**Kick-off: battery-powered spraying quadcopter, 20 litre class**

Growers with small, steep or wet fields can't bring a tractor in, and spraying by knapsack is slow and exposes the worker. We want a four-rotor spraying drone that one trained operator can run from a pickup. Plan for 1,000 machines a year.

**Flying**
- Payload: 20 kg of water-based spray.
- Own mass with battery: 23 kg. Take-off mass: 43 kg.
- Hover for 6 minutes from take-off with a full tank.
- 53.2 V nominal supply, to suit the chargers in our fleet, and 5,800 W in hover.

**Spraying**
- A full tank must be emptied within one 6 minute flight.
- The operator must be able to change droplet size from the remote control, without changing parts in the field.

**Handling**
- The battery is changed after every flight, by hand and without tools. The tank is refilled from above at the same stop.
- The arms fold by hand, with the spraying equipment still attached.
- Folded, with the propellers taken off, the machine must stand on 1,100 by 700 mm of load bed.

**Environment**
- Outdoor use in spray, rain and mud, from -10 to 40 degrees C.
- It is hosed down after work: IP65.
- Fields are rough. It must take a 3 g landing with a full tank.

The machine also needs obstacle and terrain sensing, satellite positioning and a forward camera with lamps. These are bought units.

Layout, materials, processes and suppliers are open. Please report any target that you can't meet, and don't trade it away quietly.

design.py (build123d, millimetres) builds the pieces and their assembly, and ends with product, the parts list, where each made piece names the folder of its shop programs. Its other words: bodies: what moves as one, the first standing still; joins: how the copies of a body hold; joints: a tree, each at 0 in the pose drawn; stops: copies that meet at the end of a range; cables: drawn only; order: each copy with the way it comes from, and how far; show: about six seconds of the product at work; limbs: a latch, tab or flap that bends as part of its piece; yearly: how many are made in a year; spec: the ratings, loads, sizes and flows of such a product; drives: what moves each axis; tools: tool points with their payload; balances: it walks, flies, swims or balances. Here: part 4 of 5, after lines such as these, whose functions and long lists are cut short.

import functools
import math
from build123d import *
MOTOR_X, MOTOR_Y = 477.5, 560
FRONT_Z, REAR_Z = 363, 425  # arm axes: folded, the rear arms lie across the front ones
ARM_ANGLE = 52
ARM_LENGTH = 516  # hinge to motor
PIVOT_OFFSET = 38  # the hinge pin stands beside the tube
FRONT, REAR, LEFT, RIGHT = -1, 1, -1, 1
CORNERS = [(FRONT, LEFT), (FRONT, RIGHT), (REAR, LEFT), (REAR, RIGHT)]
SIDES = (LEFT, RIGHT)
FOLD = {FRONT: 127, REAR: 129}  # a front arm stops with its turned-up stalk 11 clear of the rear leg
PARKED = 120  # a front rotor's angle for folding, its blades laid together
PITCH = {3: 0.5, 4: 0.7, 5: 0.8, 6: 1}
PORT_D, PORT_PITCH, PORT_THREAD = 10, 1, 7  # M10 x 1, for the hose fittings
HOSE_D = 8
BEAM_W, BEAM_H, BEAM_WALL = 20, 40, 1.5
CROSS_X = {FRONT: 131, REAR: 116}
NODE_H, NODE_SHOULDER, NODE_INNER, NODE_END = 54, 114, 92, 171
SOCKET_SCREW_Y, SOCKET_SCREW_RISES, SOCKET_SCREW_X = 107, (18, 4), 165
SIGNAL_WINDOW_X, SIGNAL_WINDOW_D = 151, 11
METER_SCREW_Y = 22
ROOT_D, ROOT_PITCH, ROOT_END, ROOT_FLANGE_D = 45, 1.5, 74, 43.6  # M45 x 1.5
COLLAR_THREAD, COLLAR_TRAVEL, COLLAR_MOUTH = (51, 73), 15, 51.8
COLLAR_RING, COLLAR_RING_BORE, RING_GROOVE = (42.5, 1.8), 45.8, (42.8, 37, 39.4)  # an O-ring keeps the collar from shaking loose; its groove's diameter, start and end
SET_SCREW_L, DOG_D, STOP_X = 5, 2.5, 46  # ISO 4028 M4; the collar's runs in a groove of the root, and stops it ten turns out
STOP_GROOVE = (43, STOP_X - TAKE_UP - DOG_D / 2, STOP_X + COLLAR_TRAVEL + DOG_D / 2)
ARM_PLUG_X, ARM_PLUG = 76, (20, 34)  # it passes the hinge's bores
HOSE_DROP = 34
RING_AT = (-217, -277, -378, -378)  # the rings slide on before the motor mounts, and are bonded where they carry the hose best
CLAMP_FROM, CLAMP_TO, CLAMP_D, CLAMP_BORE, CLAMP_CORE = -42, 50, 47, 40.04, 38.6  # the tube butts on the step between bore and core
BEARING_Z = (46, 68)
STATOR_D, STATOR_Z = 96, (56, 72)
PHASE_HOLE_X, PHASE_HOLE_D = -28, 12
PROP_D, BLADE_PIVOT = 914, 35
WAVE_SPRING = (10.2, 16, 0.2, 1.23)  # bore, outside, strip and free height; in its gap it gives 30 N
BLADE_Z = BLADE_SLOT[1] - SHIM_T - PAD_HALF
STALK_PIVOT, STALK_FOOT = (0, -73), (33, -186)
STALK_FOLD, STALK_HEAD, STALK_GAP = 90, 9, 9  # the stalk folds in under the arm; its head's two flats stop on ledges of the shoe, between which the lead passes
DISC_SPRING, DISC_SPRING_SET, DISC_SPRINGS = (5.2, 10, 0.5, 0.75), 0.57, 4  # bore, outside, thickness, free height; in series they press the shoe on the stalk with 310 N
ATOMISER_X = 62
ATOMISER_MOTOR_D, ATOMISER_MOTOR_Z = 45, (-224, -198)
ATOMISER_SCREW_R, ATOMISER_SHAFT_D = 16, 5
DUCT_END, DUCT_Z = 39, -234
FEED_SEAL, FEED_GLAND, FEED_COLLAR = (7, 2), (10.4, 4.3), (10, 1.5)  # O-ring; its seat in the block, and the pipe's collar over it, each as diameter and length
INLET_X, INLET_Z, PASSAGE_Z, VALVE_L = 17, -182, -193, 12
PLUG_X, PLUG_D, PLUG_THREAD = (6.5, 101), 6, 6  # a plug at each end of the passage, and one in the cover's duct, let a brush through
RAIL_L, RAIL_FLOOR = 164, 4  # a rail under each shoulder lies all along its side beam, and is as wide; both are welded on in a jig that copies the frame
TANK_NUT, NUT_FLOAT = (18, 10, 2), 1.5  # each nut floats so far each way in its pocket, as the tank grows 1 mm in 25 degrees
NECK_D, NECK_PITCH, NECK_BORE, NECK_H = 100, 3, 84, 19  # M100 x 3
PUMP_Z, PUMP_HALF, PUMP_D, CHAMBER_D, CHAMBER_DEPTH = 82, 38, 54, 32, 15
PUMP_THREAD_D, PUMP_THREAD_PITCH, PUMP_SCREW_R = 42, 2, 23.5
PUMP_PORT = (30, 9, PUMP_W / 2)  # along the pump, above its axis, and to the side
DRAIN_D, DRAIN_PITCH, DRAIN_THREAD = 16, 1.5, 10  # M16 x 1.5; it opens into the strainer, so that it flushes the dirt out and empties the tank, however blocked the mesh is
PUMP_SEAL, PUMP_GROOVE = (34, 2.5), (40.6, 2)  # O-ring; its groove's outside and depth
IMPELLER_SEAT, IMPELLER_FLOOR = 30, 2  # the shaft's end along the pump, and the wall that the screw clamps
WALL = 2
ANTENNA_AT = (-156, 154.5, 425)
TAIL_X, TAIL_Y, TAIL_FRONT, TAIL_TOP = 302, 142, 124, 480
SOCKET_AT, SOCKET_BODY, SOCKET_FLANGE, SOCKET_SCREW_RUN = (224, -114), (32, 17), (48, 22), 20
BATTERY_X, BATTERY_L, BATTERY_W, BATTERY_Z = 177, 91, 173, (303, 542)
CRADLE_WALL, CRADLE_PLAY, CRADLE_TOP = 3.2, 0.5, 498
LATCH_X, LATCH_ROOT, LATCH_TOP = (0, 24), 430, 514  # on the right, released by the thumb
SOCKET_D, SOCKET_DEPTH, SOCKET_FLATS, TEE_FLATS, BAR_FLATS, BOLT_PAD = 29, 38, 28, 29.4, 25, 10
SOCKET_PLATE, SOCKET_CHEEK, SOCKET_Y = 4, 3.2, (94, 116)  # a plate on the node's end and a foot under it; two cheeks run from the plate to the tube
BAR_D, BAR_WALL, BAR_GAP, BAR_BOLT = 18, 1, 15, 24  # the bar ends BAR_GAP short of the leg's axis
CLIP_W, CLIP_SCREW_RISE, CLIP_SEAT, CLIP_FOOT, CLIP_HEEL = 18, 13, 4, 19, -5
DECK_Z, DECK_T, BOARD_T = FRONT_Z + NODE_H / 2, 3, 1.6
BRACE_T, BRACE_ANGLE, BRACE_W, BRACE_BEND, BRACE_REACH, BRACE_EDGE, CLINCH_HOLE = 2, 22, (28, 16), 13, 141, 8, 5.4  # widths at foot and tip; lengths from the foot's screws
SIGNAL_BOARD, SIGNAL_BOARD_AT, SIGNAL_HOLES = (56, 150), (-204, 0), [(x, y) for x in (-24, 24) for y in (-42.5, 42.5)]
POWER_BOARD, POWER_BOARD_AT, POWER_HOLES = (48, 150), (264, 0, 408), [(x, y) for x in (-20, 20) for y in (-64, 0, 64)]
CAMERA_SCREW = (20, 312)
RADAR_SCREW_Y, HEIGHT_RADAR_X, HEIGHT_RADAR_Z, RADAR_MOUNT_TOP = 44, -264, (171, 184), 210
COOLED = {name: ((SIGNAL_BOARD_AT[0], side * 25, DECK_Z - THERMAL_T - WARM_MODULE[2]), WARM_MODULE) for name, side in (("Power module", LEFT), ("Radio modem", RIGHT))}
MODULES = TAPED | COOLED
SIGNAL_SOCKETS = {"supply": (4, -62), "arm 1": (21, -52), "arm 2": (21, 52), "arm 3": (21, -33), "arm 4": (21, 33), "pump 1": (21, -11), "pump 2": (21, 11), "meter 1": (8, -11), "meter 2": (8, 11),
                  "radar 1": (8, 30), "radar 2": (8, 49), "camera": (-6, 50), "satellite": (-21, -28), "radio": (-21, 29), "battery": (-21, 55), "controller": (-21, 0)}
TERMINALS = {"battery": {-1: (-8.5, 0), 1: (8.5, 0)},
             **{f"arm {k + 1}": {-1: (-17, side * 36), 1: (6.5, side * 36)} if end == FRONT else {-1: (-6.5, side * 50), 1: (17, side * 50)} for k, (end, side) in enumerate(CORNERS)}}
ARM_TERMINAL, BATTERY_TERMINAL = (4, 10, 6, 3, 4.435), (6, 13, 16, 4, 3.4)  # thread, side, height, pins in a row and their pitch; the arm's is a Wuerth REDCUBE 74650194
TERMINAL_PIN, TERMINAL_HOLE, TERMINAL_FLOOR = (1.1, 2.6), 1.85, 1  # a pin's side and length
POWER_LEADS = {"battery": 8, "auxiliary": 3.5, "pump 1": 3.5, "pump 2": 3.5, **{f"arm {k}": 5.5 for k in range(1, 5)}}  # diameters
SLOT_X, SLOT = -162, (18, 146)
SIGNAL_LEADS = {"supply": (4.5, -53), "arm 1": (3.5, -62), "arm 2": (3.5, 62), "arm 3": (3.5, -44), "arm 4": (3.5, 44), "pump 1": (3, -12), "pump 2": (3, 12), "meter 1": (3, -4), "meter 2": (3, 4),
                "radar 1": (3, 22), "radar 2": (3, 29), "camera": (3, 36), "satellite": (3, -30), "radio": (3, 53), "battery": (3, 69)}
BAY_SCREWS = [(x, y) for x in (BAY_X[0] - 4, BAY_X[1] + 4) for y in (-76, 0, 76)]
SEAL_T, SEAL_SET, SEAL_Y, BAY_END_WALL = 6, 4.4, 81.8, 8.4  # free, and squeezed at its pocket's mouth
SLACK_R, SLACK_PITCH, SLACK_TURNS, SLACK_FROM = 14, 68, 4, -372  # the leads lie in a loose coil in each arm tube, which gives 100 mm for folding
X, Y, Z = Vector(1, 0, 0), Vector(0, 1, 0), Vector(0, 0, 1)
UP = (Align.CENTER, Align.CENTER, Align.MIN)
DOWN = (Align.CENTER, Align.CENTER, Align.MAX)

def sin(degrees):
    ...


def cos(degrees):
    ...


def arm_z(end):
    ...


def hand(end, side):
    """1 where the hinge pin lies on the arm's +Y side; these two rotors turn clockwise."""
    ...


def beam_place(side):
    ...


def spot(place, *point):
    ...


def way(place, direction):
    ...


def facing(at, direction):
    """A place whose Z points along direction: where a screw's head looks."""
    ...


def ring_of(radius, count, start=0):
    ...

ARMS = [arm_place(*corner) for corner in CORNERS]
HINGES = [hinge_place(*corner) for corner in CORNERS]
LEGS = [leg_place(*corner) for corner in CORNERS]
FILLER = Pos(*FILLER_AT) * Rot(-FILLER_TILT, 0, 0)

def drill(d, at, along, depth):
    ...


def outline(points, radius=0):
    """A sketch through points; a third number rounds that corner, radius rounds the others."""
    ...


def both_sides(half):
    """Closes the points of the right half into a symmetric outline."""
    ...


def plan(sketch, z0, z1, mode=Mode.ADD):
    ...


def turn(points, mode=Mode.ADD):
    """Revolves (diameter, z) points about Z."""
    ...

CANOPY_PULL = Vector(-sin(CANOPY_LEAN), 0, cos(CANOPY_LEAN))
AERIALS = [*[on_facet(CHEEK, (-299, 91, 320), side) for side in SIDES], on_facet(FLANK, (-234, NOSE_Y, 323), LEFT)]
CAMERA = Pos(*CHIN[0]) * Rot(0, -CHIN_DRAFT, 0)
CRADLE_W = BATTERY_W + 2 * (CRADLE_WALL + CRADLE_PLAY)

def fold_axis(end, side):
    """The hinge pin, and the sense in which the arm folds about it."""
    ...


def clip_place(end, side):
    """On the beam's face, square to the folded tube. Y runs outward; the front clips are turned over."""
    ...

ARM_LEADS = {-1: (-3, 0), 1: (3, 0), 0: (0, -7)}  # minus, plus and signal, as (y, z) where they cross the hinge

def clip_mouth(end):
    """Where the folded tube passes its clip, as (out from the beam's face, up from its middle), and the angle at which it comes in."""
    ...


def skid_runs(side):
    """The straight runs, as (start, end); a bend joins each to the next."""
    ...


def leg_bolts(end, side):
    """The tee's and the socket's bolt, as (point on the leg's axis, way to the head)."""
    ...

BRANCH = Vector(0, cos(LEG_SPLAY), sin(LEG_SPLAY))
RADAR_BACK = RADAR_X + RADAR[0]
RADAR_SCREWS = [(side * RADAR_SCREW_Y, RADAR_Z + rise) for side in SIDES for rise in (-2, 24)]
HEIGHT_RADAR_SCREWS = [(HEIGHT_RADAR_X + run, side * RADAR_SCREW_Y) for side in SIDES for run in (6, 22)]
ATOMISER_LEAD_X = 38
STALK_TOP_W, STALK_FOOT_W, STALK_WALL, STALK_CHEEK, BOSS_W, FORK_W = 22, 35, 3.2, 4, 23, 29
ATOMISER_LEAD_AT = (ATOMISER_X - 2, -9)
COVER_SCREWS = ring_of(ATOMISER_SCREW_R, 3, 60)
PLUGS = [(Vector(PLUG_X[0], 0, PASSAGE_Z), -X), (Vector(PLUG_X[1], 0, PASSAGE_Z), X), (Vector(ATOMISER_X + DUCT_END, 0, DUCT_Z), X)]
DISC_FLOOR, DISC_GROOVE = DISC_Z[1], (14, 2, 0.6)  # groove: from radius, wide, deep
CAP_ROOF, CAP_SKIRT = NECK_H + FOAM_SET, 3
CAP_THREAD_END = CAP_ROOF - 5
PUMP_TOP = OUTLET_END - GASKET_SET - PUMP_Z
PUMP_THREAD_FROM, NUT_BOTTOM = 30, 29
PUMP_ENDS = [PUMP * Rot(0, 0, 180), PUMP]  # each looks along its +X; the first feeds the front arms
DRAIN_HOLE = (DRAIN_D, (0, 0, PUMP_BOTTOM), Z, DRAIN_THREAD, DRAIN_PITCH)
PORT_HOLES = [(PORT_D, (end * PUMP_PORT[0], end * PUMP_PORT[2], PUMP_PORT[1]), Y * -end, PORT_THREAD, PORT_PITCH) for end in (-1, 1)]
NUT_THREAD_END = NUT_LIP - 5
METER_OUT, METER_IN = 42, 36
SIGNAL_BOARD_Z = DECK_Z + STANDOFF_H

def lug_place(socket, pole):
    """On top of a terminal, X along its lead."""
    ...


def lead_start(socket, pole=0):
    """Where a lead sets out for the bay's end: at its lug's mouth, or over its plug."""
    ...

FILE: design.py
def make_nut(d, flats, height, collar=0):
    with BuildPart() as nut:
        with BuildSketch():
            RegularPolygon(flats / 2, 6, major_radius=False)
        extrude(amount=height)
        if collar:
            Cylinder(0.46 * flats, height + collar, align=UP)
        drill(d, (0, 0, 0), Z, 10)
    return nut.part


def make_set_screw():
    shoulder = DOG_D / 2 - SET_SCREW_L
    with BuildPart() as part:
        turn([(0, -SET_SCREW_L), (DOG_D, -SET_SCREW_L), (DOG_D, shoulder), (3.2, shoulder), (4, shoulder + 0.4), (4, -0.4), (3.2, 0), (0, 0)])
        with BuildSketch():
            RegularPolygon(1, 6, major_radius=False)
        extrude(amount=-1.5, mode=Mode.SUBTRACT)
    return part.part


def make_dowel(d, length):
    with BuildPart() as pin:
        Cylinder(d / 2, length, align=UP)
        chamfer(pin.edges().filter_by(GeomType.CIRCLE), d / 10)
    return pin.part


def make_rivet_nut():
    with BuildPart() as nut:
        turn([(4, -10), (5.9, -10), (5.9, 0), (9, 0), (9, 1), (4.3, 1), (4.3, -5.5), (4, -5.5)])
    return nut.part


def make_grommet():
    with BuildPart() as grommet:
        turn([(12, 3), (15, 3), (18.5, 0.5), (18.5, 0), (16, 0), (16, -WALL), (21, -WALL), (21, -WALL - 1), (19, -WALL - 2), (12, -WALL - 2)])
    return grommet.part


def make_wave_spring():
    """Drawn free, about its middle."""
    bore, outside, strip, high = WAVE_SPRING
    wave = (high - strip) / 2
    rims = [Edge.make_spline([(d / 2 * cos(a), d / 2 * sin(a), wave * cos(3 * a) - strip / 2) for a in range(0, 360, 10)], periodic=True) for d in (bore, outside)]
    with BuildPart() as spring:
        extrude(Face.make_surface_from_curves(*rims), amount=strip, dir=Z)
    return spring.part


def make_disc_spring():
    """Drawn free, about its middle; the outer edge is the lower one."""
    bore, outside, thick, high = DISC_SPRING
    with BuildPart() as spring:
        turn([(outside, -high / 2), (outside, thick - high / 2), (bore, high / 2), (bore, high / 2 - thick)])
    return spring.part


def make_lug(hole, width, palm, reach, tube, bore, barrel):
    """A crimped tube lug. Its lead leaves along +X; the shrink sleeve over the tube isn't drawn"""
    with BuildPart() as lug:
        plan(outline(both_sides([(-width / 2, width / 2, width / 2 - 0.1), (width / 2, width / 2)])), 0, palm)
        for x, wide, high, r in ((width / 2, width, palm, palm / 5), (reach - barrel, tube, tube, tube / 2 - 0.1)):
            with BuildSketch(Plane.YZ.offset(x)):
                with Locations((0, high / 2)):
                    RectangleRounded(wide, high, r)
        loft()
        extrude(lug.faces().sort_by(Axis.X)[-1], amount=barrel)
        drill(bore, (reach, 0, tube / 2), -X, barrel)
        drill(hole, (0, 0, 0), Z, palm)
    return lug.part


def make_terminal(d, side, high, row, pitch):
    """Reflowed into the board with its other parts."""
    pin, long = TERMINAL_PIN
    with BuildPart() as terminal:
        Box(side, side, high, align=UP)
        with GridLocations(pitch, pitch, row, row):
            Box(pin, pin, long, align=DOWN)
        drill(d, (0, 0, TERMINAL_FLOOR), Z, high)
    return terminal.part


def make_clinch_nut():
    with BuildPart() as nut:
        turn([(4, -0.9), (CLINCH_HOLE, -0.9), (CLINCH_HOLE, 0), (7.9, 0), (7.9, 2), (4, 2)])
    return nut.part


def make_o_ring(bore, cord):
    with BuildPart() as seal:
        Torus((bore + cord) / 2, cord / 2)
    return seal.part


# ---- Where the copies sit
def seat(place, at, head=Z):
    return place * facing(at, head)


def bolted(at, head, across):
    """The places of a bolt and of its nut."""
    return facing(Vector(at) + head * (across / 2), head), facing(Vector(at) - head * (across / 2), -head)


def foot_place(end, side):
    start, stop = skid_runs(side)[1 if end == FRONT else -2]
    return facing((start + stop) / 2, stop - start)


HERE = Location()
NODES = [Pos(0, 0, arm_z(end)) for end, side in CORNERS]
CROSS_BEAMS = [Pos(end * CROSS_X[end], 0, arm_z(end)) for end in (FRONT, REAR)]
METERS = [beam * Pos(0, 0, -BEAM_H / 2) for beam in CROSS_BEAMS]
PINS = [hinge * Pos(0, PIVOT_OFFSET, 0) * Rot(90 - 90 * hand(*corner), 0, 0) for hinge, corner in zip(HINGES, CORNERS)]
COLLARS = [arm * Pos(-ARM_LENGTH, 0, 0) * Rot(0, 90, 0) for arm in ARMS]
CLIPS = [clip_place(*corner) for corner in CORNERS]
TEE_BOLTS, SOCKET_BOLTS = ([bolted(*leg_bolts(*corner)[k], across) for corner in CORNERS] for k, across in enumerate((TEE_FLATS, SOCKET_FLATS)))
BAR_BOLTS = [bolted(spot(leg, *(BRANCH * BAR_BOLT)), leg_bolts(*corner)[0][1], BAR_FLATS) for leg, corner in zip(LEGS, CORNERS)]
LAMPS = [arm * Pos(CLAMP_TO, 0, 0) * Rot(0, 90, 0) for arm in ARMS]
ROTORS = [arm * Rot(0, 0, 90) for arm in ARMS]
BLADES = [rotor * Rot(0, 0, half) * Pos(BLADE_PIVOT, 0, BLADE_Z) for rotor in ROTORS for half in (0, 180)]
BLADE_SENSE = [hand(*corner) for corner in CORNERS for half in (0, 180)]
ATOMISERS = [arm * Pos(ATOMISER_X, 0, 0) for arm in ARMS]
PIVOT_BOLTS, STALK_BOLTS = ([[arm * place for place in bolted((x, 0, z), Y, FORK_W)] for arm in ARMS] for x, z in (STALK_PIVOT, STALK_FOOT))
SPRING_STACK = 1 + DISC_SPRINGS * DISC_SPRING_SET  # with the washer under it
ELBOWS = [pump * Location(Plane(origin=(PUMP_PORT[0], PUMP_PORT[2], PUMP_PORT[1]), x_dir=X, z_dir=Y)) for pump in PUMP_ENDS]
ANTENNAS = [Pos(ANTENNA_AT[0], side * ANTENNA_AT[1], ANTENNA_AT[2]) for side in SIDES]
BATTERY_SOCKET = Pos(*SOCKET_AT, TAIL_TOP)
BATTERY_LUGS, ARM_LUGS = ([lug_place(socket, pole) for socket in TERMINALS if socket.startswith(kind) for pole in (-1, 1)] for kind in ("battery", "arm"))


def socket_screws(end, side):
    node = Pos(0, 0, arm_z(end))
    return [*[seat(node, (end * (NODE_END + SOCKET_PLATE), side * SOCKET_SCREW_Y, rise), X * end) for rise in SOCKET_SCREW_RISES], seat(node, (end * SOCKET_SCREW_X, side * SOCKET_SCREW_Y, -NODE_H / 2 - SOCKET_PLATE), -Z)]


def seal_place(side):
    return Location(Plane(origin=(0, side * SEAL_Y + SEAL_T / 2, 0), x_dir=X, z_dir=-Y))


def module_place(name):
    return Pos(*MODULES[name][0])


# ---- The product
def copies(name, k, each=1):
    """The copies of a piece at the k-th corner, side or end."""
    return [f"{name}-{k * each + n + 1}" for n in range(each)]


def every(name, count):
    return copies(name, 0, count)


def one(name, k=0):
    return f"{name}-{k + 1}"


def xyz(vector):
    return [round(v, 4) + 0 for v in Vector(vector)]


def put(names, direction=Z, travel=60):
    return {"put": [names] if isinstance(names, str) else names, "from": xyz(Vector(direction).normalized()), "travel": travel}


def first(name):
    return {"put": [name]}


def group(name, *steps):
    return {"group": name, "steps": list(steps)}


def made(material, finish, **more):
    return {"material": material, "finish": finish, **more}


def bought(name, material, finish, grams, **more):
    return {"bought": name, "material": material, "finish": finish, "grams": grams, **more}


def thread(male, d, pitch, start, along, length):
    return {"male": male, "d": d, "pitch": pitch, "from": xyz(start), "to": xyz(Vector(start) + along * length)}


def tapped(d, starts, along, length):
    return [thread(False, d, PITCH[d], start, along, length) for start in starts]


CORNER_NAMES = ["front left", "front right", "rear left", "rear right"]
SIDE_NAMES = ["left", "right"]
NODE = [one(f"Node {name}") for name in CORNER_NAMES]
SOCKET = [one(f"Leg socket {name}") for name in CORNER_NAMES]
TEE, TEE_BOLT = every("Leg tee", 4), [one("Union bolt"), *every("Tee bolt", 3)]
BLADE = [one("Blade clockwise" if sense > 0 else "Blade anticlockwise", BLADE_SENSE[:n].count(sense)) for n, sense in enumerate(BLADE_SENSE)]
SIDE_BEAM = [one(f"Side beam {name}") for name in SIDE_NAMES]
SKID = [one(f"Skid {name}") for name in SIDE_NAMES]
CLIP = [*every("Front arm clip", 2), *every("Arm clip", 2)]
TUBE = [*every("Front arm tube", 2), *every("Arm tube", 2)]
AERIAL = [*every("Rod aerial", 2), one("Link aerial")]

AL, HARD_AL, STAINLESS, NYLON, WETTED, SHELL = "aluminium 6061-T6", "aluminium 7075-T6", "stainless steel 303", "PA6-GF30", "PP-GF30", "PC-ABS"
ANODISED, BRIGHT, DARK, GREY, MILKY = "#303032 anodised aluminium", "aluminium", "#343436 plastic", "#6b6c6e paint", "#e4e4e2 plastic"

PIECES = {
    **{f"Side beam {name}": made(AL, ANODISED) for name in SIDE_NAMES},
    "Cross beam": made(AL, ANODISED),
    **{f"Node {name}": made(AL, ANODISED) for name in CORNER_NAMES},
    "Hinge base": made(HARD_AL, ANODISED),
    "Hinge pin": made("stainless steel 420", "stainless steel"),
    "Arm root": made(HARD_AL, ANODISED, threads=[thread(True, ROOT_D, ROOT_PITCH, (ROOT_END, 0, 0), -X, ROOT_END - STOP_GROOVE[2])]),
    "Lock collar": made(AL, ANODISED, threads=[thread(False, ROOT_D, ROOT_PITCH, (0, 0, COLLAR_THREAD[0]), Z, COLLAR_THREAD[1] - COLLAR_THREAD[0])]),
    "Hose ring": made(NYLON, DARK),
    "Arm clip": made("acetal (POM)", DARK),
    "Front arm clip": made("acetal (POM)", DARK),
    **{f"Skid {name}": made("mild steel S235", "#47484a paint") for name in SIDE_NAMES},
    "Foot": made("rubber EPDM", "black rubber"),
    **{f"Leg socket {name}": made(NYLON, DARK) for name in CORNER_NAMES},
    "Leg tee": made(NYLON, DARK),
    "Front crossbar": made(AL, ANODISED),
    "Rear crossbar": made(AL, ANODISED),
    "Radar mount": made(NYLON, DARK),
    "Tube clamp": made("aluminium 6063-T6", ANODISED),
    "Controller box": made(AL, ANODISED),
    "Controller lid": made(NYLON, DARK),
    "Lamp cover": made("PC", "clear"),
    "Motor hub": made(AL, ANODISED),
    "Rotor cap": made(AL, BRIGHT),
    "Motor shaft": made(STAINLESS, "stainless steel"),
    "Bearing spacer": made(STAINLESS, "stainless steel"),
    "Blade clamp": made(HARD_AL, ANODISED),
    "Clamp plate": made(HARD_AL, ANODISED),
    "Blade sleeve": made(STAINLESS, "stainless steel"),
    # Blades are paired to 0.1 g and by their balance point, and each propeller is balanced on a mandrel to 10 g mm, which leaves under 1 N in hover
    "Blade clockwise": made("PA6-CF30", "#3e3f41 plastic"),
    "Blade anticlockwise": made("PA6-CF30", "#3e3f41 plastic"),
    "Stalk shoe": made(NYLON, DARK),
    "Stalk": made(NYLON, DARK),
    "Atomiser cap": made(WETTED, DARK, threads=[thread(False, PORT_D, PORT_PITCH, (INLET_X, 0, INLET_Z), -Z, PORT_THREAD), *[thread(False, PLUG_D, PITCH[PLUG_D], at, -out, PLUG_THREAD) for at, out in PLUGS[:2]]]),
    "Disc cover": made(WETTED, DARK, threads=tapped(PLUG_D, [(DUCT_END, 0, DUCT_Z)], -X, PLUG_THREAD)),
    "Atomiser disc": made("acetal (POM)", "black plastic"),
    "Tank": made("HDPE", MILKY),
    "Filler neck": made("HDPE", MILKY, threads=[thread(True, NECK_D, NECK_PITCH, (0, 0, NECK_H), -Z, NECK_H - 6)]),
    "Tank outlet": made("HDPE", MILKY),
    "Tank rail": made("HDPE", MILKY),
    "Filler cap": made("PP", DARK, threads=[thread(False, NECK_D, NECK_PITCH, (0, 0, CAP_SKIRT), Z, CAP_THREAD_END - CAP_SKIRT)]),
    "Filler gasket": made("foam", "black rubber"),  # closed-cell EPDM
    "Outlet gasket": made("rubber EPDM", "black rubber"),
    "Ring nut": made("acetal (POM)", DARK, threads=[thread(False, PUMP_THREAD_D, PUMP_THREAD_PITCH, (0, 0, NUT_BOTTOM), Z, NUT_THREAD_END - NUT_BOTTOM)]),
    "Pump housing": made("acetal (POM)", DARK, threads=[thread(True, PUMP_THREAD_D, PUMP_THREAD_PITCH, (0, 0, PUMP_TOP), -Z, PUMP_TOP - PUMP_THREAD_FROM),
                                                        *[thread(False, d, pitch, at, along, depth) for d, at, along, depth, pitch in (DRAIN_HOLE, *PORT_HOLES)]]),
    "Impeller": made(WETTED, DARK),
    "Canopy": made(SHELL, GREY),
    "Nose tray": made(NYLON, DARK),
    "Rear cover": made(SHELL, GREY),
    "Rear tray": made(f"{NYLON} V0", DARK),
    "Battery cradle": made(NYLON, DARK),
    "Deck": made(AL, BRIGHT),
    "Signal board": made("FR4", "green"),
    "Power board": made("FR4", "green"),
    "Hood": made("ABS V0", DARK),
    "Hood gasket": made("foam", "black rubber"),  # closed-cell EPDM
    "Bay lid": made("ABS V0", "black plastic"),
    "Bay gasket": made("foam", "black rubber"),
    **{f"Bay seal {name}": made("foam", "black rubber") for name in SIDE_NAMES},
    "Deck brace": made("aluminium 5052-H32", BRIGHT),
    "Gallery gasket": made("rubber EPDM", "black rubber")}
for name, piece in PIECES.items():
    piece["folder"] = name.lower().replace(" ", "_")

ROTOR_UNIT = "frameless brushless outrunner motor 96 x 16 with potted windings, 100 rpm/V, 53 V 1900 W, sensorless"
ATOMISER_UNIT = "sealed brushless atomiser motor with driver, 53 V 180 W 16000 rpm"
PUMP_UNIT = "sealed brushless pump motor with driver and shaft seal, 53 V 30 W 9000 rpm"
PLUG_RATING = "10 mm contacts, 180 A lasting, 350 A for 30 s, two data contacts"
PLUG_UNIT = f"anti-spark battery plug with boot, {PLUG_RATING}"
SET_SCREW = bought("set screw with dog point ISO 4028 M4 x 5", "stainless steel A2", "blackened stainless steel", 0.3, threads=[thread(True, 4, PITCH[4], (0, 0, 0), -Z, SET_SCREW_L - DOG_D / 2)])
FITTING_THREAD = [thread(True, PORT_D, PORT_PITCH, (0, 0, 0), -Z, 6)]
PIECES |= {
    **{name: bought("carbon fibre tube 40 x 37", "carbon fibre", "#2c2c2e plastic", 138) for name in ("Arm tube", "Front arm tube")},
    "Arm plug": bought("keyed inline plug and socket, 2 x 90 A and 4 signal contacts, IP67", "plastic", "black plastic", 22),
    "Stop screw, thread lock": SET_SCREW,
    "Locating screw, thread lock": dict(SET_SCREW),
    "Blade washer": bought("nylon shim washer 10.2 x 26 x 0.5", "PA6", "black plastic", 0.25),
    "Blade spring": bought("wave spring washer 10 x 16 x 0.2, for 10 mm shaft, 30 N", "stainless spring steel 301", "stainless steel", 0.19, flexible=True),
    "Stalk spring": bought("disc spring DIN 2093 A, 10 x 5.2 x 0.5, 325 N", "stainless spring steel 301", "stainless steel", 0.23, flexible=True),
    "Tank nut": bought("tee nut M4 with rectangular base 18 x 10 x 2, barrel 6 x 4", "stainless steel A2", "stainless steel", 3.1, threads=tapped(4, [(0, 0, 0)], Z, RAIL_FLOOR + TANK_NUT[2])),
    "Passage plug": bought("blanking plug M6 with captive EPDM seal", "PP", "black plastic", 0.3, threads=[thread(True, PLUG_D, PITCH[PLUG_D], (0, 0, 0), -Z, PLUG_THREAD - 1)]),
    "Tank sleeve": bought("aluminium spacer tube 6 x 4.2 x 40", "aluminium", BRIGHT, 1.6),
    "Drain plug": bought("drain plug M16 x 1.5 with captive EPDM seal", "PP", "black plastic", 4, threads=[thread(True, DRAIN_D, DRAIN_PITCH, (0, 0, 0), -Z, 8)]),
    "Stator": bought(ROTOR_UNIT, "copper", "copper", 455),
    "Magnet ring": bought(ROTOR_UNIT, "steel", "#a9aaac paint", 215),
    "Motor controller": bought("potted motor controller, 53 V 120 A, with fused 53 V and 12 V outputs", "plastic", "black plastic", 75),
    "Lamp": bought("LED lamp module 12 V 1 W", "aluminium", "white plastic", 5),
    "Bearing outer ring": {"bought": "BEARING 6001"},
    "Bearing inner ring": {"bought": "BEARING 6001"},
    "Circlip": bought("bore circlip DIN 472 28 x 1.2, groove 29.4 x 1.3", "spring steel", "blackened spring steel", 1.8, flexible=True),
    "Shaft washer": bought("large or penny washer ISO7093 M5, 15 x 1, zinc steel", "mild steel", "zinc steel", 1.2),
    "Atomiser motor": bought(ATOMISER_UNIT, "aluminium", BRIGHT, 125, threads=[*tapped(3, [(x, y, ATOMISER_MOTOR_Z[1]) for x, y in ring_of(ATOMISER_SCREW_R, 4, 45)], -Z, 6),
                                                                               *tapped(3, [(x, y, ATOMISER_MOTOR_Z[0]) for x, y in COVER_SCREWS], Z, 6)]),
    "Atomiser shaft": bought(ATOMISER_UNIT, "stainless steel", "stainless steel", 7, threads=tapped(3, [(0, 0, DISC_FLOOR)], Z, 7)),
    "Pump motor": bought(PUMP_UNIT, "stainless steel", "black plastic", 105),
    "Pump shaft": bought(PUMP_UNIT, "stainless steel", "stainless steel", 7, threads=tapped(3, [(IMPELLER_SEAT, 0, 0)], X, 8)),
    "Pump seal": {"bought": "ORING {}x{}".format(*PUMP_SEAL), "material": "rubber EPDM"},
    "Feed seal": {"bought": "ORING {}x{}".format(*FEED_SEAL), "material": "rubber EPDM"},
    "Collar ring": {"bought": "ORING {}x{}".format(*COLLAR_RING), "material": "rubber EPDM"},
    "Vent valve": bought("duckbill air inlet valve for a 6 mm hole, opens at 5 mbar", "rubber EPDM", "black rubber", 0.3),
    "Flow meter": bought("flow meter 5 V, 0.5 to 12 L/min, push-in ports 8 mm, two outlets", "plastic", "black plastic", 45, threads=tapped(4, [(0, side * METER_SCREW_Y, 0) for side in SIDES], -Z, 8)),
    "Drip valve": bought("push-in check valve, 8 mm tube, stud M10 x 1 with captive seal, opens at 0.15 bar, 10 bar", "plastic", "black plastic", 7, threads=FITTING_THREAD),
    "Hose elbow": bought("push-in swivel elbow, 8 mm tube, stud M10 x 1 with captive seal, 10 bar", "plastic", "black plastic", 7, threads=FITTING_THREAD),
    "Hose union": bought("push-in union elbow with screw tab, 8 mm tube, 10 bar", "plastic", "black plastic", 8),
    "Hose coupling": bought("plug-in quick coupling with shut-off, 8 mm stem and 8 mm tube, 10 bar", "plastic", "black plastic", 9),
    "Filler strainer": bought("tank strainer basket 80 mm, 50 mesh", "PP", "white plastic", 22),
    "Outlet strainer": bought("flanged line strainer tube 20 x 52, open at both ends, 100 mesh", "PP", "white plastic", 3),
    "Battery": bought("lithium polymer battery 14S 53.2 V 16 Ah, with protection, fuse, thermistor and CAN gauge", "plastic", "#3a3b3d plastic", 6200),

    "Battery socket": bought(f"anti-spark panel socket with potted leads, {PLUG_RATING}", "plastic", "black plastic", 42),
    **{name: bought(f"screw terminal for circuit boards M{d}, {side} x {side} x {high}, {amps} A", "brass", "tin", grams, threads=tapped(d, [(0, 0, high)], -Z, high - TERMINAL_FLOOR))
       for name, (d, side, high, *_), amps, grams in (("Arm terminal", ARM_TERMINAL, 85, 5), ("Battery terminal", BATTERY_TERMINAL, 250, 20))},
    "Arm fuse": bought("slow surface-mount fuse 100 A 75 V, opens within 0.5 s at 1000 A, breaks 2 kA", "plastic", "white plastic", 3),
    "Arm lug": bought("bare ring terminal 6 mm2, M4", "copper", "tin", 2.2),
    "Battery lug": bought("bare ring terminal 16 mm2, M6", "copper", "tin", 4.9),
    "Battery plug": bought(PLUG_UNIT, "plastic", "#d9c41e plastic", 32),
    "Plug boot": bought(PLUG_UNIT, "plastic", "black plastic", 8),
    "Flight controller": bought("flight controller module with IMU, 5 V 5 W", "plastic", "black plastic", 90),
    "Satellite receiver": bought("potted RTK satellite receiver module, two antennas, 5 V 2 W", "plastic", "black plastic", 60),
    "Power module": bought("potted step-down power module 53 V to 12 V 10 A", "aluminium", BRIGHT, 45),
    "Radio modem": bought("radio and video link module in a sealed metal case, 12 V 5 W", "aluminium", ANODISED, 40),
    "Tape pad": bought("double-sided foam tape 28 x 30 x 2", "foam", "grey plastic", 0.5),
    "Thermal pad": bought("double-sided thermal tape 28 x 30 x 0.5, 1.5 W/m K", "plastic", "white plastic", 0.7),
    "Camera": bought("FPV camera with two lamps, 12 V 6 W", "plastic", DARK, 85, threads=tapped(3, [(0, side * CAMERA_SCREW[0], 0) for side in SIDES], -X, 7)),
    "Front radar": bought("obstacle radar 24 GHz, 12 V 3 W", "plastic", DARK, 110, threads=tapped(3, [(RADAR_BACK, y, z) for y, z in RADAR_SCREWS], -X, 7)),
    "Height radar": bought("terrain radar 24 GHz, 12 V 2 W", "plastic", DARK, 90, threads=tapped(3, [(x, y, HEIGHT_RADAR_Z[1]) for x, y in HEIGHT_RADAR_SCREWS], -Z, 7)),
    "Stub antenna": bought("helical satellite antenna, M6 stud", "plastic", "black plastic", 25, threads=[thread(True, 6, 1, (0, 0, 0), -Z, 10)]),
    "Rod aerial": bought("rod aerial 2.4 GHz, M6 bulkhead", "plastic", "black plastic", 14, threads=[thread(True, 6, 1, (0, 0, 0), -Z, 8)]),
    "Link aerial": bought("rod aerial 4G, M6 bulkhead", "plastic", "white plastic", 12, threads=[thread(True, 6, 1, (0, 0, 0), -Z, 8)]),
    "Grommet": bought("push-in rubber grommet for a 16 mm hole, 16 x 12, 2 mm panel", "rubber", "black rubber", 1.2),
    "Lead bush": bought("flanged rubber cable bush for a 12 mm hole, bore 9", "rubber EPDM", "black rubber", 0.4),
    "Rivet nut": bought("blind rivet nut M4, flat head, sheet 0.5-3, steel", "zinc steel", "zinc steel", 1.4, threads=tapped(4, [(0, 0, -5.5)], -Z, 4.5))}
STANDARD = {
    "ISO7380 M3x6": ["Signal board screw, nylon patch"],
    "ISO7380 M3x8": ["Lamp screw, nylon patch", "Camera screw, thread lock", "Front radar screw, thread lock", "Height radar screw, thread lock", "Disc screw, thread lock", "Impeller screw, thread lock",
                     "Hood screw, nylon patch", "Atomiser screw, thread lock", "Disc cover screw, thread lock"],
    "ISO7380 M3x10": ["Lid screw, thread lock"],
    "ISO7380 M4x6": ["Arm lug screw, nylon patch"],
    "ISO7380 M4x10": ["Cross beam screw, thread lock", "Side beam screw, thread lock", "Tray screw, thread lock", "Deck screw, thread lock", "Shoe screw, thread lock"],
    "ISO7380 M4x12": ["Cradle screw, thread lock", "Rear cover screw, nylon patch", "Brace screw, thread lock"],
    "ISO7380 M5x10": ["Pin screw, thread lock", "Shaft screw, thread lock"],
    "ISO7380 M5x25": ["Blade screw, thread lock"],
    "ISO7380 M5x40": ["Pivot bolt"],
    "ISO7380 M6x10": ["Battery lug screw, nylon patch"],
    "ISO4762 M3x30": ["Propeller screw, thread lock"],
    "ISO4762 M4x8": ["Meter screw, thread lock"],
    "ISO4762 M4x14": ["Clip screw, thread lock"],
    "ISO4762 M4x20": ["Clamp screw, thread lock"],
    "ISO4762 M4x30": ["Bar bolt"],
    "ISO4762 M4x35": ["Motor screw, thread lock", "Tee bolt", "Socket bolt", "Stalk bolt"],
    "ISO4762 M4x40": ["Union bolt"],
    "ISO4762 M4x45": ["Tank screw, thread lock"],
    "ISO4762 M5x12": ["Socket screw, thread lock"],
    "ISO4762 M5x16": ["Hinge screw, thread lock"],
    "TAPPING 2.9x9.5": ["Power board screw", "Deck post screw", "Rear tray screw", "Radar mount screw", "Bay screw"],
    "TAPPING 2.9x13": ["Canopy screw", "Tail screw", "Pump screw", "Battery socket screw"],
    "ISO10511 M4": ["Tee nut", "Socket nut", "Bar nut", "Stalk nut"],
    "ISO7040 M5": ["Pivot nut"],
    "ISO4035 M6": ["Antenna nut, thread lock", "Aerial nut, thread lock"],
    "ISO7089 M5": ["Pin washer", "Pivot washer"],
    "NYLON M8": ["Hinge washer"],
    "ISO2338 3x4": ["Root pin"],
    "STANDOFF M3x6": ["Standoff"],
    "CLINCH M4": ["Brace nut"]}
PIECES |= {name: {"bought": size, **({"material": "stainless steel A2", "finish": "blackened stainless steel"} if size.startswith(("ISO", "TAPPING")) else {})} for size, names in STANDARD.items() for name in names}
for name in ("Blade screw, thread lock", "Propeller screw, thread lock"):  # each blade pulls with 3.7 kN at top speed
    PIECES[name] |= {"material": "alloy steel, class 10.9, black zinc flake", "finish": "blackened steel"}


def at_corner(k, counts):
    return [copy for name, each in counts.items() for copy in copies(name, k, each)]


ON_ARM = {"Arm root": 1, "Collar ring": 1, "Root pin": 1, "Arm plug": 1, "Hose ring": 1, "Tube clamp": 1, "Locating screw, thread lock": 2, "Clamp screw, thread lock": 2,
          "Controller box": 1, "Motor controller": 1, "Controller lid": 1,
          "Lid screw, thread lock": 2, "Motor hub": 1, "Motor screw, thread lock": 4, "Lead bush": 1, "Stator": 1, "Bearing outer ring": 2, "Circlip": 1, "Lamp cover": 1, "Lamp": 1, "Lamp screw, nylon patch": 2}
ON_ROTOR = {"Rotor cap": 1, "Magnet ring": 1, "Motor shaft": 1, "Bearing inner ring": 2, "Bearing spacer": 1, "Shaft washer": 1, "Shaft screw, thread lock": 1, "Blade clamp": 1, "Clamp plate": 1, "Propeller screw, thread lock": 4,
            "Blade sleeve": 2, "Blade spring": 2, "Blade washer": 4, "Blade screw, thread lock": 2}
ON_SHOE = {"Stalk shoe": 1, "Shoe screw, thread lock": 4, "Pivot bolt": 1, "Pivot washer": 2, "Stalk spring": DISC_SPRINGS, "Pivot nut": 1}
ON_STALK = {"Stalk": 1, "Stalk bolt": 1, "Stalk nut": 1, "Atomiser cap": 1, "Drip valve": 1, "Passage plug": len(PLUGS), "Feed seal": 1, "Atomiser motor": 1,
            "Atomiser screw, thread lock": 4, "Gallery gasket": 1, "Disc cover": 1, "Disc cover screw, thread lock": 3}
ON_DISC = {"Atomiser shaft": 1, "Atomiser disc": 1, "Disc screw, thread lock": 1}
PUMP_NAMES = ["front pump", "rear pump"]
BLADE_NAMES = [f"{name} blade {n}" for name in CORNER_NAMES for n in (1, 2)]

BODIES = {"frame": [], "filler cap": [one("Filler cap"), one("Filler gasket"), one("Vent valve")]}
JOINTS = [{"name": "filler cap", "type": "screw", "on": "frame", "moves": "filler cap", "at": xyz(FILLER.position), "axis": xyz(way(FILLER, Z)), "pitch": NECK_PITCH,
           "range": [0, 360 * (NECK_H - CAP_SKIRT) / NECK_PITCH], "comes_out": True}]
DRIVES, STOPS = [], []
# Battery and plug come out by hand for every flight, the plug being held by its contact springs; grommets and vent valve are held by their rubber lips
JOINS = [[one("Battery"), one("Battery cradle"), "snap"], [one("Battery plug"), one("Battery socket"), "press"], [one("Filler neck"), one("Tank"), "weld"], [one("Tank outlet"), one("Tank"), "weld"],
         *[[rail, one("Tank"), "weld"] for rail in every("Tank rail", 2)], *[[post, one("Deck"), "press"] for post in every("Standoff", 8)], *[[ring, one("Nose tray"), "snap"] for ring in every("Grommet", 2)]]
JOINS += [[one("Hose coupling"), one("Hose elbow"), "press"]]  # the elbow's collet grips the stem
JOINS += [[nut, brace, "press"] for nut, brace in zip(every("Brace nut", 2), every("Deck brace", 2))]
JOINS += [[part, one("Power board"), "solder"] for part in every("Battery terminal", 2) + every("Arm terminal", 8) + every("Arm fuse", 4)]
JOINS += [[one("Filler strainer"), one("Filler neck"), "rests"], [one("Vent valve"), one("Filler cap"), "snap"], [one("Hood gasket"), one("Deck"), "glue"], [one("Bay gasket"), one("Bay lid"), "glue"]]
for name, pad, base in zip(MODULES, every("Tape pad", 2) + every("Thermal pad", 2), ("Deck", "Nose tray", "Deck", "Deck")):
    JOINS += [[pad, one(base), "glue"], [one(name), pad, "glue"]]
for k, name in enumerate(PUMP_NAMES):
    BODIES[name] = [one("Pump shaft", k), one("Impeller", k), one("Impeller screw, thread lock", k)]
    JOINTS.append({"name": name, "type": "hinge", "on": "frame", "moves": name, "at": xyz(spot(PUMP_ENDS[k], PUMP_HALF, 0, 0)), "axis": xyz(way(PUMP_ENDS[k], -X))})
    DRIVES.append({"joint": name, "by": [one("Pump motor", k), one("Pump shaft", k)], "rated": 0.025, "peak": 0.06, "speed": 9000 * 6})


def blades_along(k, outward):
    """Both blades of a rotor laid along its arm."""
    return {BLADE_NAMES[2 * k + n]: (90 if n else -90) * (1 if outward else -1) for n in (0, 1)}


def jaws(k):
    out, up, lean = clip_mouth(CORNERS[k][0])
    root = out - 13
    return [{"name": f"{CORNER_NAMES[k]} clip jaw {n}", "of": CLIP[k], "box": [xyz((-CLIP_W, root, up + low)), xyz((CLIP_W, out + 25, up + high))],
             "at": xyz(spot(CLIPS[k], 0, root, up + jaw * 17 - 13 * sin(lean))), "axis": xyz(way(CLIPS[k], X * jaw)), "range": [0, JAW_OPEN]} for n, jaw, low, high in ((1, 1, 5, 30), (2, -1, -30, -5))]


JAW_OPEN, UNLOCKED = 5.5, 360 * COLLAR_TRAVEL / ROOT_PITCH
JAWS = [jaw for k in range(4) for jaw in jaws(k)]
LATCH = {"name": "battery latch", "of": one("Battery cradle"), "box": [[LATCH_X[0] - 1, CRADLE_W / 2 - 10, LATCH_ROOT + 2], [LATCH_X[1] + 1, CRADLE_W / 2 + 10, LATCH_TOP + 1]],
         "at": [BATTERY_X, (CRADLE_W - CRADLE_WALL) / 2, LATCH_ROOT], "axis": xyz(-X), "range": [0, 3]}
for k, (name, (end, side), arm) in enumerate(zip(CORNER_NAMES, CORNERS, ARMS)):
    along, pin = xyz(way(arm, X)), fold_axis(end, side)
    front, rear = k % 2, k % 2 + 2
    BODIES |= {f"{name} arm": [TUBE[k], *at_corner(k, ON_ARM | ON_SHOE)], f"{name} collar": [one("Lock collar", k), one("Stop screw, thread lock", k)], f"{name} rotor": at_corner(k, ON_ROTOR),
               f"{name} stalk": at_corner(k, ON_STALK), f"{name} disc": at_corner(k, ON_DISC), **{BLADE_NAMES[n]: [BLADE[n]] for n in (2 * k, 2 * k + 1)}}
    # The front arm folds first, its stalk turned up so that the disc stays well off the ground, and the rear arm over it; hoses and leads stay on
    before = {f"{CORNER_NAMES[front]} collar": UNLOCKED, f"{CORNER_NAMES[front]} rotor": PARKED, f"{CORNER_NAMES[front]} stalk": STALK_FOLD,
              f"{name} clip jaw 1": JAW_OPEN, f"{name} clip jaw 2": JAW_OPEN, **blades_along(rear, False), **blades_along(front, True)}
    if end == REAR:
        before |= {f"{CORNER_NAMES[front]} fold": FOLD[FRONT], f"{name} collar": UNLOCKED}
    JOINTS += [
        {"name": f"{name} fold", "type": "hinge", "on": "frame", "moves": f"{name} arm", "at": xyz(pin.position), "axis": xyz(pin.direction), "range": [0, FOLD[end]], "after": before,
         "holds_by": [one("Lock collar", k), one("Hinge base", k)]},
        {"name": f"{name} collar", "type": "screw", "on": f"{name} arm", "moves": f"{name} collar", "at": xyz(spot(HINGES[k], COLLAR_THREAD[0], 0, 0)), "axis": along, "pitch": ROOT_PITCH, "range": [0, UNLOCKED]},
        {"name": f"{name} rotor", "type": "hinge", "on": f"{name} arm", "moves": f"{name} rotor", "at": xyz(spot(arm, 0, 0, BEARING_Z[1])), "axis": xyz(Z * -hand(end, side))},
        {"name": f"{name} stalk", "type": "hinge", "on": f"{name} arm", "moves": f"{name} stalk", "at": xyz(spot(arm, STALK_PIVOT[0], 0, STALK_PIVOT[1])), "axis": xyz(way(arm, Y)), "range": [0, STALK_FOLD],
         "holds_by": [one("Stalk shoe", k), one("Stalk", k)]},
        {"name": f"{name} disc", "type": "hinge", "on": f"{name} stalk", "moves": f"{name} disc", "at": xyz(spot(ATOMISERS[k], 0, 0, ATOMISER_MOTOR_Z[0])), "axis": xyz(-Z)},
        *[{"name": BLADE_NAMES[n], "type": "hinge", "on": f"{name} rotor", "moves": BLADE_NAMES[n], "at": xyz(BLADES[n].position), "axis": xyz(Z), "range": [-90, 90],
           "holds_by": [one("Blade washer", 2 * n), BLADE[n]]} for n in (2 * k, 2 * k + 1)]]
    STOPS += [{"joint": f"{name} fold", "at": 0, "between": [one("Arm root", k), one("Hinge base", k)]}, {"joint": f"{name} fold", "at": FOLD[end], "between": [TUBE[k], CLIP[k]]},
              {"joint": f"{name} collar", "at": 0, "between": [one("Lock collar", k), one("Hinge base", k)]},
              {"joint": f"{name} collar", "at": UNLOCKED, "between": [one("Stop screw, thread lock", k), one("Arm root", k)]},
              *[{"joint": f"{name} stalk", "at": angle, "between": [one("Stalk", k), one("Stalk shoe", k)]} for angle in (0, STALK_FOLD)]]
    # A disc takes 0.057 N m for each litre a minute
    DRIVES += [{"joint": f"{name} rotor", "by": [one("Stator", k), one("Magnet ring", k)], "rated": 5, "peak": 9, "speed": 4000 * 6},
               {"joint": f"{name} disc", "by": [one("Atomiser motor", k), one("Atomiser shaft", k)], "rated": 0.09, "peak": 0.18, "speed": 16000 * 6}]
    # The foot is stretched over its tube
    JOINS += [[one(a, k), one(b, k), how] for a, b, how in (
        ("Root pin", "Arm root", "glue"), ("Motor controller", "Controller box", "glue"), ("Stator", "Motor hub", "glue"), ("Lead bush", "Motor hub", "glue"), ("Lamp", "Lamp cover", "glue"),
        ("Magnet ring", "Rotor cap", "glue"), ("Motor shaft", "Rotor cap", "press"))]
    JOINS += [[TUBE[k], one("Arm root", k), "glue"], [one("Hose ring", k), TUBE[k], "glue"], [one("Tube clamp", k), TUBE[k], "clamp"],
              [NODE[k], SIDE_BEAM[k % 2], "glue"], [NODE[k], one("Cross beam", k // 2), "glue"], [one("Tank sleeve", k), SIDE_BEAM[k // 2], "glue"],
              *[[ring, one("Motor hub", k), "glue"] for ring in copies("Bearing outer ring", k, 2)], *[[ring, one("Motor shaft", k), "press"] for ring in copies("Bearing inner ring", k, 2)],
              *[[nut, SIDE_BEAM[k % 2], "crimp"] for nut in copies("Rivet nut", k, 2)], [one("Foot", k), SKID[k % 2], "press"]]


# ---- Order of assembly
def frame_steps():
    up_slope = way(beam_place(RIGHT), X)
    for s, name in enumerate(SIDE_NAMES):
        yield group(f"{name} brace", first(one("Deck brace", s)), put(one("Brace nut", s), -Z, 10))
    from_below = {"front end": [*[f"@{name} brace" for name in SIDE_NAMES], every("Brace screw, thread lock", 4)], "rear end": [copies("Cross beam screw, thread lock", 2, 4)]}
    for e, (name, below) in enumerate(from_below.items()):
        yield group(name, first(one("Cross beam", e)), put(NODE[2 * e], -Y), put(NODE[2 * e + 1], Y), put(copies("Cross beam screw, thread lock", e, 4), Z, 30), *[put(names, -Z, 30) for names in below])
    yield first("@front end")
    yield put(SIDE_BEAM, up_slope)
    yield put("@rear end", up_slope)
    for s, side in enumerate(SIDES):
        yield put(copies("Side beam screw, thread lock", s, 8), Y * side, 30)
    yield put(every("Tank sleeve", 4), way(beam_place(RIGHT), Z))


def landing_gear_steps():
    for s, name in enumerate(SIDE_NAMES):
        steps = [first(SKID[s])]
        for k in (s, s + 2):
            steps += [{"put": [one("Foot", k)], "along": SKID[s]}, put(TEE[k], way(LEGS[k], Z), 220), put(SOCKET[k], way(LEGS[k], Z))]
            steps += [put(one("Hose union"), way(LEGS[k], X), 20)] * (k == 0)
            for kind, copy, (bolt, nut) in (("Tee", TEE_BOLT[k], TEE_BOLTS[k]), ("Socket", one("Socket bolt", k), SOCKET_BOLTS[k])):
                steps += [put(copy, way(bolt, Z), 45), put(one(f"{kind} nut", k), way(nut, Z), 15)]
        yield group(f"{name} skid", *steps)
    yield group("radars", first(one("Radar mount")), put(one("Front radar"), -X), put(every("Front radar screw, thread lock", 4), X, 70), put(one("Height radar"), -Z), put(every("Height radar screw, thread lock", 4), Z, 70),
                put(one("Front crossbar"), Y, 200), put(every("Radar mount screw", 2), Z, 20))
    yield put("@left skid", -Y, 120)
    yield put(["@radars", one("Rear crossbar")], Y, 60)
    yield put("@right skid", Y, 120)
    for k, (end, side) in enumerate(CORNERS):
        screws = copies("Socket screw, thread lock", k, 3)
        yield from (put(screws[:2], X * end, 90), put(screws[2], -Z, 30), put(one("Bar bolt", k), way(BAR_BOLTS[k][0], Z), 40), put(one("Bar nut", k), way(BAR_BOLTS[k][1], Z), 15))


def hull_steps():
    for k, (end, side) in enumerate(CORNERS):
        out = way(HINGES[k], X)
        yield from (put(one("Hinge base", k), out), put(copies("Hinge screw, thread lock", k, 4), out), put(copies("Rivet nut", k, 2), Y * side, 20),
                    put(CLIP[k], Y * side), put(copies("Clip screw, thread lock", k, 2), Y * side, 90))
    yield from (put(every("Flow meter", 2), -Z), put(every("Meter screw, thread lock", 4), Z), put(one("Battery cradle"), Z, 220), put(every("Cradle screw, thread lock", 4), Z))
    yield group("power board", first(one("Power board")), put(every("Battery terminal", 2) + every("Arm terminal", 8) + every("Arm fuse", 4), Z, 20))
    yield group("rear tray", first(one("Rear tray")), put("@power board", Z, 80), put(every("Power board screw", len(POWER_HOLES)), Z, 80))
    yield from (put("@rear tray", X, 200), put(copies("Tray screw, thread lock", 1, 2), -Z, 20), put(every("Rear tray screw", 2), -Z, 20))
    yield group("nose tray", first(one("Nose tray")), put(every("Grommet", 2), -Z, 20), put(one("Camera"), way(CAMERA, -X)), put(every("Camera screw, thread lock", 2), way(CAMERA, X), 15),
                *[step for n, place in enumerate(AERIALS) for step in (put(AERIAL[n], way(place, Z), 20), put(one("Aerial nut, thread lock", n), way(place, -Z), 8))],
                put(one("Tape pad", 1), Z, 100), put(one("Satellite receiver"), Z, 100))
    yield from ({"put": ["@nose tray"], "path": [[0, 0, -4.5], [-220, 0, 0]]}, put(copies("Tray screw, thread lock", 0, 2), -Z, 20))
    yield group("deck", first(one("Deck")), put(every("Standoff", 8), -Z, 10), put(one("Hood gasket")), put(one("Signal board")), put(every("Signal board screw, nylon patch", 4)), put(one("Tape pad")), put(one("Flight controller")),
                put(every("Thermal pad", 2), -Z), put([one(name) for name in COOLED], -Z))
    yield from (put("@deck"), put(every("Deck screw, thread lock", 6) + every("Deck post screw", 2)), put(one("Hood")), put(every("Hood screw, nylon patch", 4)))


def tank_steps():
    below = way(beam_place(RIGHT), -Z)
    yield group("outlet", first(one("Tank outlet")), put(one("Ring nut"), Z, 40))
    for s, name in enumerate(SIDE_NAMES):
        yield group(f"{name} rail", first(one("Tank rail", s)), put(copies("Tank nut", s, 2), -below, 20))
    yield group("tank", first(one("Tank")), put(one("Filler neck"), way(FILLER, Z), 20), put("@outlet", -Z, 20), *[put(f"@{name} rail", below, 30) for name in SIDE_NAMES])
    yield from (put("@tank", Z, 400), put(every("Tank screw, thread lock", 4), below))
    steps = [first(one("Pump housing")), put(one("Drain plug"), -Z, 20)]
    for k, pump in enumerate(PUMP_ENDS):
        out = way(pump, X)
        yield group(PUMP_NAMES[k], {"put": [one("Pump motor", k), one("Pump shaft", k)]}, put(one("Impeller", k), -out, 20), put(one("Impeller screw, thread lock", k), -out, 20))
        steps += [put(one("Hose elbow", k), way(pump, Y), 20), put(one("Pump seal", k), out, 10), put(f"@{PUMP_NAMES[k]}", out, 30), put(copies("Pump screw", k, 3), out, 50)]
    yield group("pumps", *steps, put(one("Hose coupling"), way(ELBOWS[0], X), 30), put(one("Outlet strainer"), Z, 60), put(one("Outlet gasket"), Z, 10))
    yield put("@pumps", -Z, 30)
    yield group("cap", first(one("Filler cap")), put(one("Vent valve"), way(FILLER, Z), 20), put(one("Filler gasket"), way(FILLER, -Z), 30))
    yield from (put(name, way(FILLER, Z), 80) for name in (one("Filler strainer"), "@cap"))


def arm_steps(k):
    name, out, across = CORNER_NAMES[k], way(ARMS[k], X), way(ARMS[k], Y)
    lower, upper = ([one("Bearing outer ring", n), one("Bearing inner ring", n)] for n in (2 * k, 2 * k + 1))
    yield group(f"{name} bell", first(one("Rotor cap", k)), put(one("Motor shaft", k)))
    yield group(f"{name} motor", first(one("Motor hub", k)), put(one("Lead bush", k)), put([one("Stator", k), one("Magnet ring", k)]), put(upper, -Z), put(one("Bearing spacer", k), -Z), put(lower, -Z),
                put(one("Circlip", k), -Z, 20), put(f"@{name} bell"), put(one("Shaft washer", k), -Z, 20), put(one("Shaft screw, thread lock", k), -Z, 20))
    yield group(f"{name} lamp", first(one("Lamp cover", k)), put(one("Lamp", k), -out, 20))
    yield group(f"{name} motor mount", first(one("Tube clamp", k)), put(one("Controller box", k)), put(one("Motor controller", k)), put(one("Controller lid", k)), put(copies("Lid screw, thread lock", k, 2)),
                put(f"@{name} motor"), put(copies("Motor screw, thread lock", k, 4), -Z), put(f"@{name} lamp", out, 20), put(copies("Lamp screw, nylon patch", k, 2), out, 40))
    locating, up = copies("Locating screw, thread lock", k, 2), way(PINS[k], Z)
    yield group(f"{name} arm", first(one("Arm root", k)), put(one("Collar ring", k), out), put(TUBE[k], out), put(one("Root pin", k), way(HINGES[k], Y), 10), put(one("Lock collar", k), out, 520),
                put(one("Stop screw, thread lock", k), -Z, 10), put(one("Hose ring", k), out, 400), put(f"@{name} motor mount", out, 100), put(locating[0], -across, 10), put(locating[1], across, 10),
                put(copies("Clamp screw, thread lock", k, 2), across, 30), put(one("Arm plug", k), -out, 130))
    yield from (put(f"@{name} arm", out), put(copies("Hinge washer", k, 2), way(HINGES[k], Y), 25), put(one("Hinge pin", k), up, 70), put(one("Pin washer", k), -up, 10), put(one("Pin screw, thread lock", k), -up, 20))


def bay_steps():
    """Once the arms are on: their leads are bolted down first, and the socket's over them."""
    yield from (put([one(f"Bay seal {name}") for name in SIDE_NAMES]), put(every("Arm lug", 8)), put(every("Arm lug screw, nylon patch", 8)))
    yield from (put(one("Battery socket")), put(every("Battery socket screw", 2)), put(every("Battery lug", 2)), put(every("Battery lug screw, nylon patch", 2)))
    yield group("bay lid", first(one("Bay lid")), put(one("Bay gasket"), -Z, 20))
    yield from (put("@bay lid"), put(every("Bay screw", len(BAY_SCREWS))))


def cover_steps():
    yield group("canopy", first(one("Canopy")), put(every("Stub antenna", 2), Z, 20), put(every("Antenna nut, thread lock", 2), -Z, 30))
    yield from (put("@canopy", Z, 170), put(every("Canopy screw", 4), CANOPY_PULL, 80))
    yield from (put(one("Rear cover"), Z, 120), put(every("Rear cover screw, nylon patch", 2) + every("Tail screw", 2)), put(one("Battery"), Z, 220), put([one("Battery plug"), one("Plug boot")]))


def outboard_steps(k):
    name, across = CORNER_NAMES[k], way(ARMS[k], Y)
    washers, (inner, outer) = copies("Blade washer", k, 4), copies("Pivot washer", k, 2)
    yield group(f"{name} atomiser", {"put": [one("Atomiser motor", k), one("Atomiser shaft", k)]}, put(one("Atomiser cap", k)), put(copies("Atomiser screw, thread lock", k, 4)), put(one("Drip valve", k)),
                put([one("Feed seal", k), one("Gallery gasket", k)], -Z, 40), put(one("Disc cover", k), -Z), put(copies("Disc cover screw, thread lock", k, 3), -Z),
                *[put(plug, way(ARMS[k], out), 20) for plug, (_, out) in zip(copies("Passage plug", k, len(PLUGS)), PLUGS)],
                put(one("Atomiser disc", k), -Z), put(one("Disc screw, thread lock", k), -Z), put(one("Stalk", k)), put(one("Stalk bolt", k), across), put(one("Stalk nut", k), -across, 15))
    yield from (put(one("Stalk shoe", k), -Z), put(copies("Shoe screw, thread lock", k, 4), -Z), put(f"@{name} atomiser", -Z, 40), put(one("Pivot bolt", k), across))
    yield from (put(copy, -across, 15) for copy in (inner, *copies("Stalk spring", k, DISC_SPRINGS), outer, one("Pivot nut", k)))
    yield group(f"{name} propeller", first(one("Blade clamp", k)), put(copies("Blade sleeve", k, 2)), put(copies("Blade spring", k, 2)), put(washers[::2]), *[put(blade) for blade in BLADE[2 * k:2 * k + 2]],
                put(washers[1::2]), put(one("Clamp plate", k)), put(copies("Blade screw, thread lock", k, 2), -Z))
    yield from (put(f"@{name} propeller"), put(copies("Propeller screw, thread lock", k, 4)))


ORDER = [*frame_steps(), *landing_gear_steps(), *hull_steps(), *tank_steps(), *[step for k in range(4) for step in arm_steps(k)], *bay_steps(), *cover_steps(),
         *[step for k in range(4) for step in outboard_steps(k)]]


# ---- Cables and hoses
BEND = 3.05  # bend radius, in diameters
BLACK, RED, WHITE = "black rubber", "#b3201a plastic", "white plastic"
POLES = {-1: BLACK, 1: RED}
LOOM_Z, LOW_LOOM_Z = 422, 350  # the leads' height over and under the deck
# In the tail the arms' leads fan in under the socket's, and climb along the wall: how far out each turns, and x and z at the foot of its climb
TAIL_RUNS = {(FRONT, -1): (112, 234, 421), (REAR, -1): (108, 240, 424), (FRONT, 1): (100, 238, 418), (REAR, 1): (97, 243, 423)}


def cable(d, finish, *runs):
    """Each run is a body and the corners that the cable takes on it."""
    corners = [(body, Vector(p)) for body, *points in runs for p in points]
    ways = [(b - a).normalized() for (_, a), (_, b) in zip(corners, corners[1:])]
    through = [(*corners[0], ways[0])]
    for (body, p), a, b in zip(corners[1:], ways, ways[1:]):
        back = BEND * d * math.tan(math.radians(a.get_angle(b) / 2))
        through += [(body, p - a * back, a), (body, p + b * back, b)] if back > 1 else [(body, p, (a + b).normalized())]
    return {"d": d, "finish": finish, "through": [[body, xyz(p), xyz(along)] for body, p, along in [*through, (*corners[-1], ways[-1])]]}


def on(place, *points):
    return [spot(place, *p) for p in points]


def on_signal_board(socket):
    return Vector(*[a + b for a, b in zip(SIGNAL_BOARD_AT, SIGNAL_SOCKETS[socket])], SIGNAL_BOARD_Z + BOARD_T)


def from_signal_board(socket, z=LOW_LOOM_Z):
    at, y = on_signal_board(socket), SIGNAL_LEADS[socket][1]
    return [at, (at.X, at.Y, LOOM_Z), (SLOT_X, y, LOOM_Z), (SLOT_X, y, z)]


def from_power_board(socket, pole, out):
    """Straight out through the bay's seal, to a corner so far from the middle."""
    at = lead_start(socket, pole)
    return [*[(at.X, at.Y, POWER_BOARD_AT[2] + BOARD_T)] * (not pole), at, (at.X, math.copysign(out, at.Y), at.Z)]


def to_the_nose(side):
    """From the tail through a side beam, over the front arm's leads."""
    return [(186, side * 131.5, 474), (137, side * 112, 472), (137, side * 112, REAR_Z + 2),
            *on(beam_place(side), *[(run, -side * inward, rise) for run, inward, rise in ((133, 4.4, 0), (72, 4.4, 0), (54, 5.5, 7.6), (-54, 5.5, 7.6), (-72, 4.4, 0), (-134, 4.4, 0))]),
            (-SIGNAL_WINDOW_X + 3, side * 105, FRONT_Z)]


def module_edge(name, dx, dy, dz=1):
    (x, y, z), (long, wide, high) = MODULES[name]
    return Vector(x + dx * long / 2, y + dy * wide / 2, z + dz * high)


def arm_cables(k):
    (end, side), arm, body, stalk = CORNERS[k], ARMS[k], f"{CORNER_NAMES[k]} arm", f"{CORNER_NAMES[k]} stalk"
    beam, socket, terminal = beam_place(side), f"arm {k + 1}", -14

    def along_arm(start, phase, y, x, z):
        coil = [(SLACK_FROM + SLACK_PITCH * n / 4, SLACK_R * cos(phase + 90 * n), SLACK_R * sin(phase + 90 * n)) for n in range(4 * SLACK_TURNS + 1)]
        return (body, *on(arm, (60 - ARM_LENGTH, *start), (ARM_PLUG_X + ARM_PLUG[1] + 6 - ARM_LENGTH, *start), *coil, (coil[-1][0] + 35, y, start[1]), (coil[-1][0] + 75, y, 0), (x, y, 0), (x, y, z), (terminal, y, z)))

    for pole, finish in POLES.items():
        z, y = 468 if end == REAR else 462, ARM_LEADS[pole][0]
        out, foot_x, foot_z = TAIL_RUNS[end, pole]
        way_out = [*from_power_board(socket, pole, out), (foot_x, side * (131.5 + y), foot_z), (204, side * (131.5 + y), z), (188, side * (131.5 + y), z)]
        if end == REAR:
            turn_at = spot(arm, -46 - ARM_LENGTH, y, 0)
            way_out += [(turn_at.X, turn_at.Y, z), turn_at]
        else:
            way_out += [(146 + y, side * 106.5, z), (146 + y, side * 106.5, REAR_Z + pole * 2.8),
                        *on(beam, *[(run, -side * inward, pole * 2.8) for run, inward in ((132, 0), (74, 0), (54, 5.3), (-54, 5.3), (-74, 0), (-131, 0))]), spot(arm, -27 - ARM_LENGTH, y, pole * 2.8 - 2)]
        yield cable(POWER_LEADS[socket], finish, ("frame", *way_out, spot(arm, -10 - ARM_LENGTH, y, 0)), along_arm(ARM_LEADS[pole], 90 - 90 * pole, y, 31.5, 33.6))
    window = [(-SIGNAL_WINDOW_X, side * 82, FRONT_Z + 2 * end), (-SIGNAL_WINDOW_X, side * 105, FRONT_Z + 2 * end)]
    onward = [spot(arm, -42 - ARM_LENGTH, 0, -2)] if end == FRONT else on(beam, *[(run, side * out, 0) for run, out in ((-136, 4.4), (-74, 4.4), (-57, 6.3), (0, 6.3), (57, 6.3), (74, 4.4), (150, 4.4))])
    yield cable(SIGNAL_LEADS[socket][0], BLACK, ("frame", *from_signal_board(socket, FRONT_Z + 2 * end), *window, *onward, spot(arm, -8 - ARM_LENGTH, *ARM_LEADS[0])), along_arm(ARM_LEADS[0], 270, 7.6, 27, 29))
    for x, y in ring_of(1.9, 3):
        yield cable(3, "copper", (body, *on(arm, (PHASE_HOLE_X + x, y, 36), (PHASE_HOLE_X + x, y, 49), (x - 34, 2 * y, STATOR_Z[0] - 1))))
    yield cable(2, BLACK, (body, *on(arm, (terminal, -7.6, 27), (12, -7.6, 27), (12, -7.6, -5), (CLAMP_TO + 0.4, -7.6, -5))))
    # The atomiser's lead winds down the stalk, which gives it slack for folding; the hose passes inside the pivot, and only bows
    yield cable(3, BLACK, (body, *on(arm, (terminal, -7.6, 31), (22, -7.6, 31), (22, -7.6, 6), (ATOMISER_LEAD_X, 0, -8), (ATOMISER_LEAD_X, 0, -56), (8.5, 0, -50))),
                (stalk, *on(arm, (8.5, 0, -77), (17, 0, -89), (25, -9, -103), (36, 11, -122), (45, -12, -140), (*ATOMISER_LEAD_AT, -162), (*ATOMISER_LEAD_AT, ATOMISER_MOTOR_Z[1]))))
    start, z = spot(METERS[k // 2], 0, side * (METER_OUT - 14), BEAM_H / 2 - HOSE_DROP), -HOSE_DROP
    corner = spot(arm, (CROSS_X[end] - MOTOR_X) / cos(ARM_ANGLE), 0, z)
    yield cable(HOSE_D, WHITE, ("frame", start, corner, spot(arm, -ARM_LENGTH, 0, z)), (body, *on(arm, (RING_AT[k] - 60, 0, z), (RING_AT[k] + 15, 0, z), (-110, 0, -40), (-21, 0, -60))),
                (stalk, *on(arm, (INLET_X, 0, -125), (INLET_X, 0, INLET_Z + VALVE_L))))
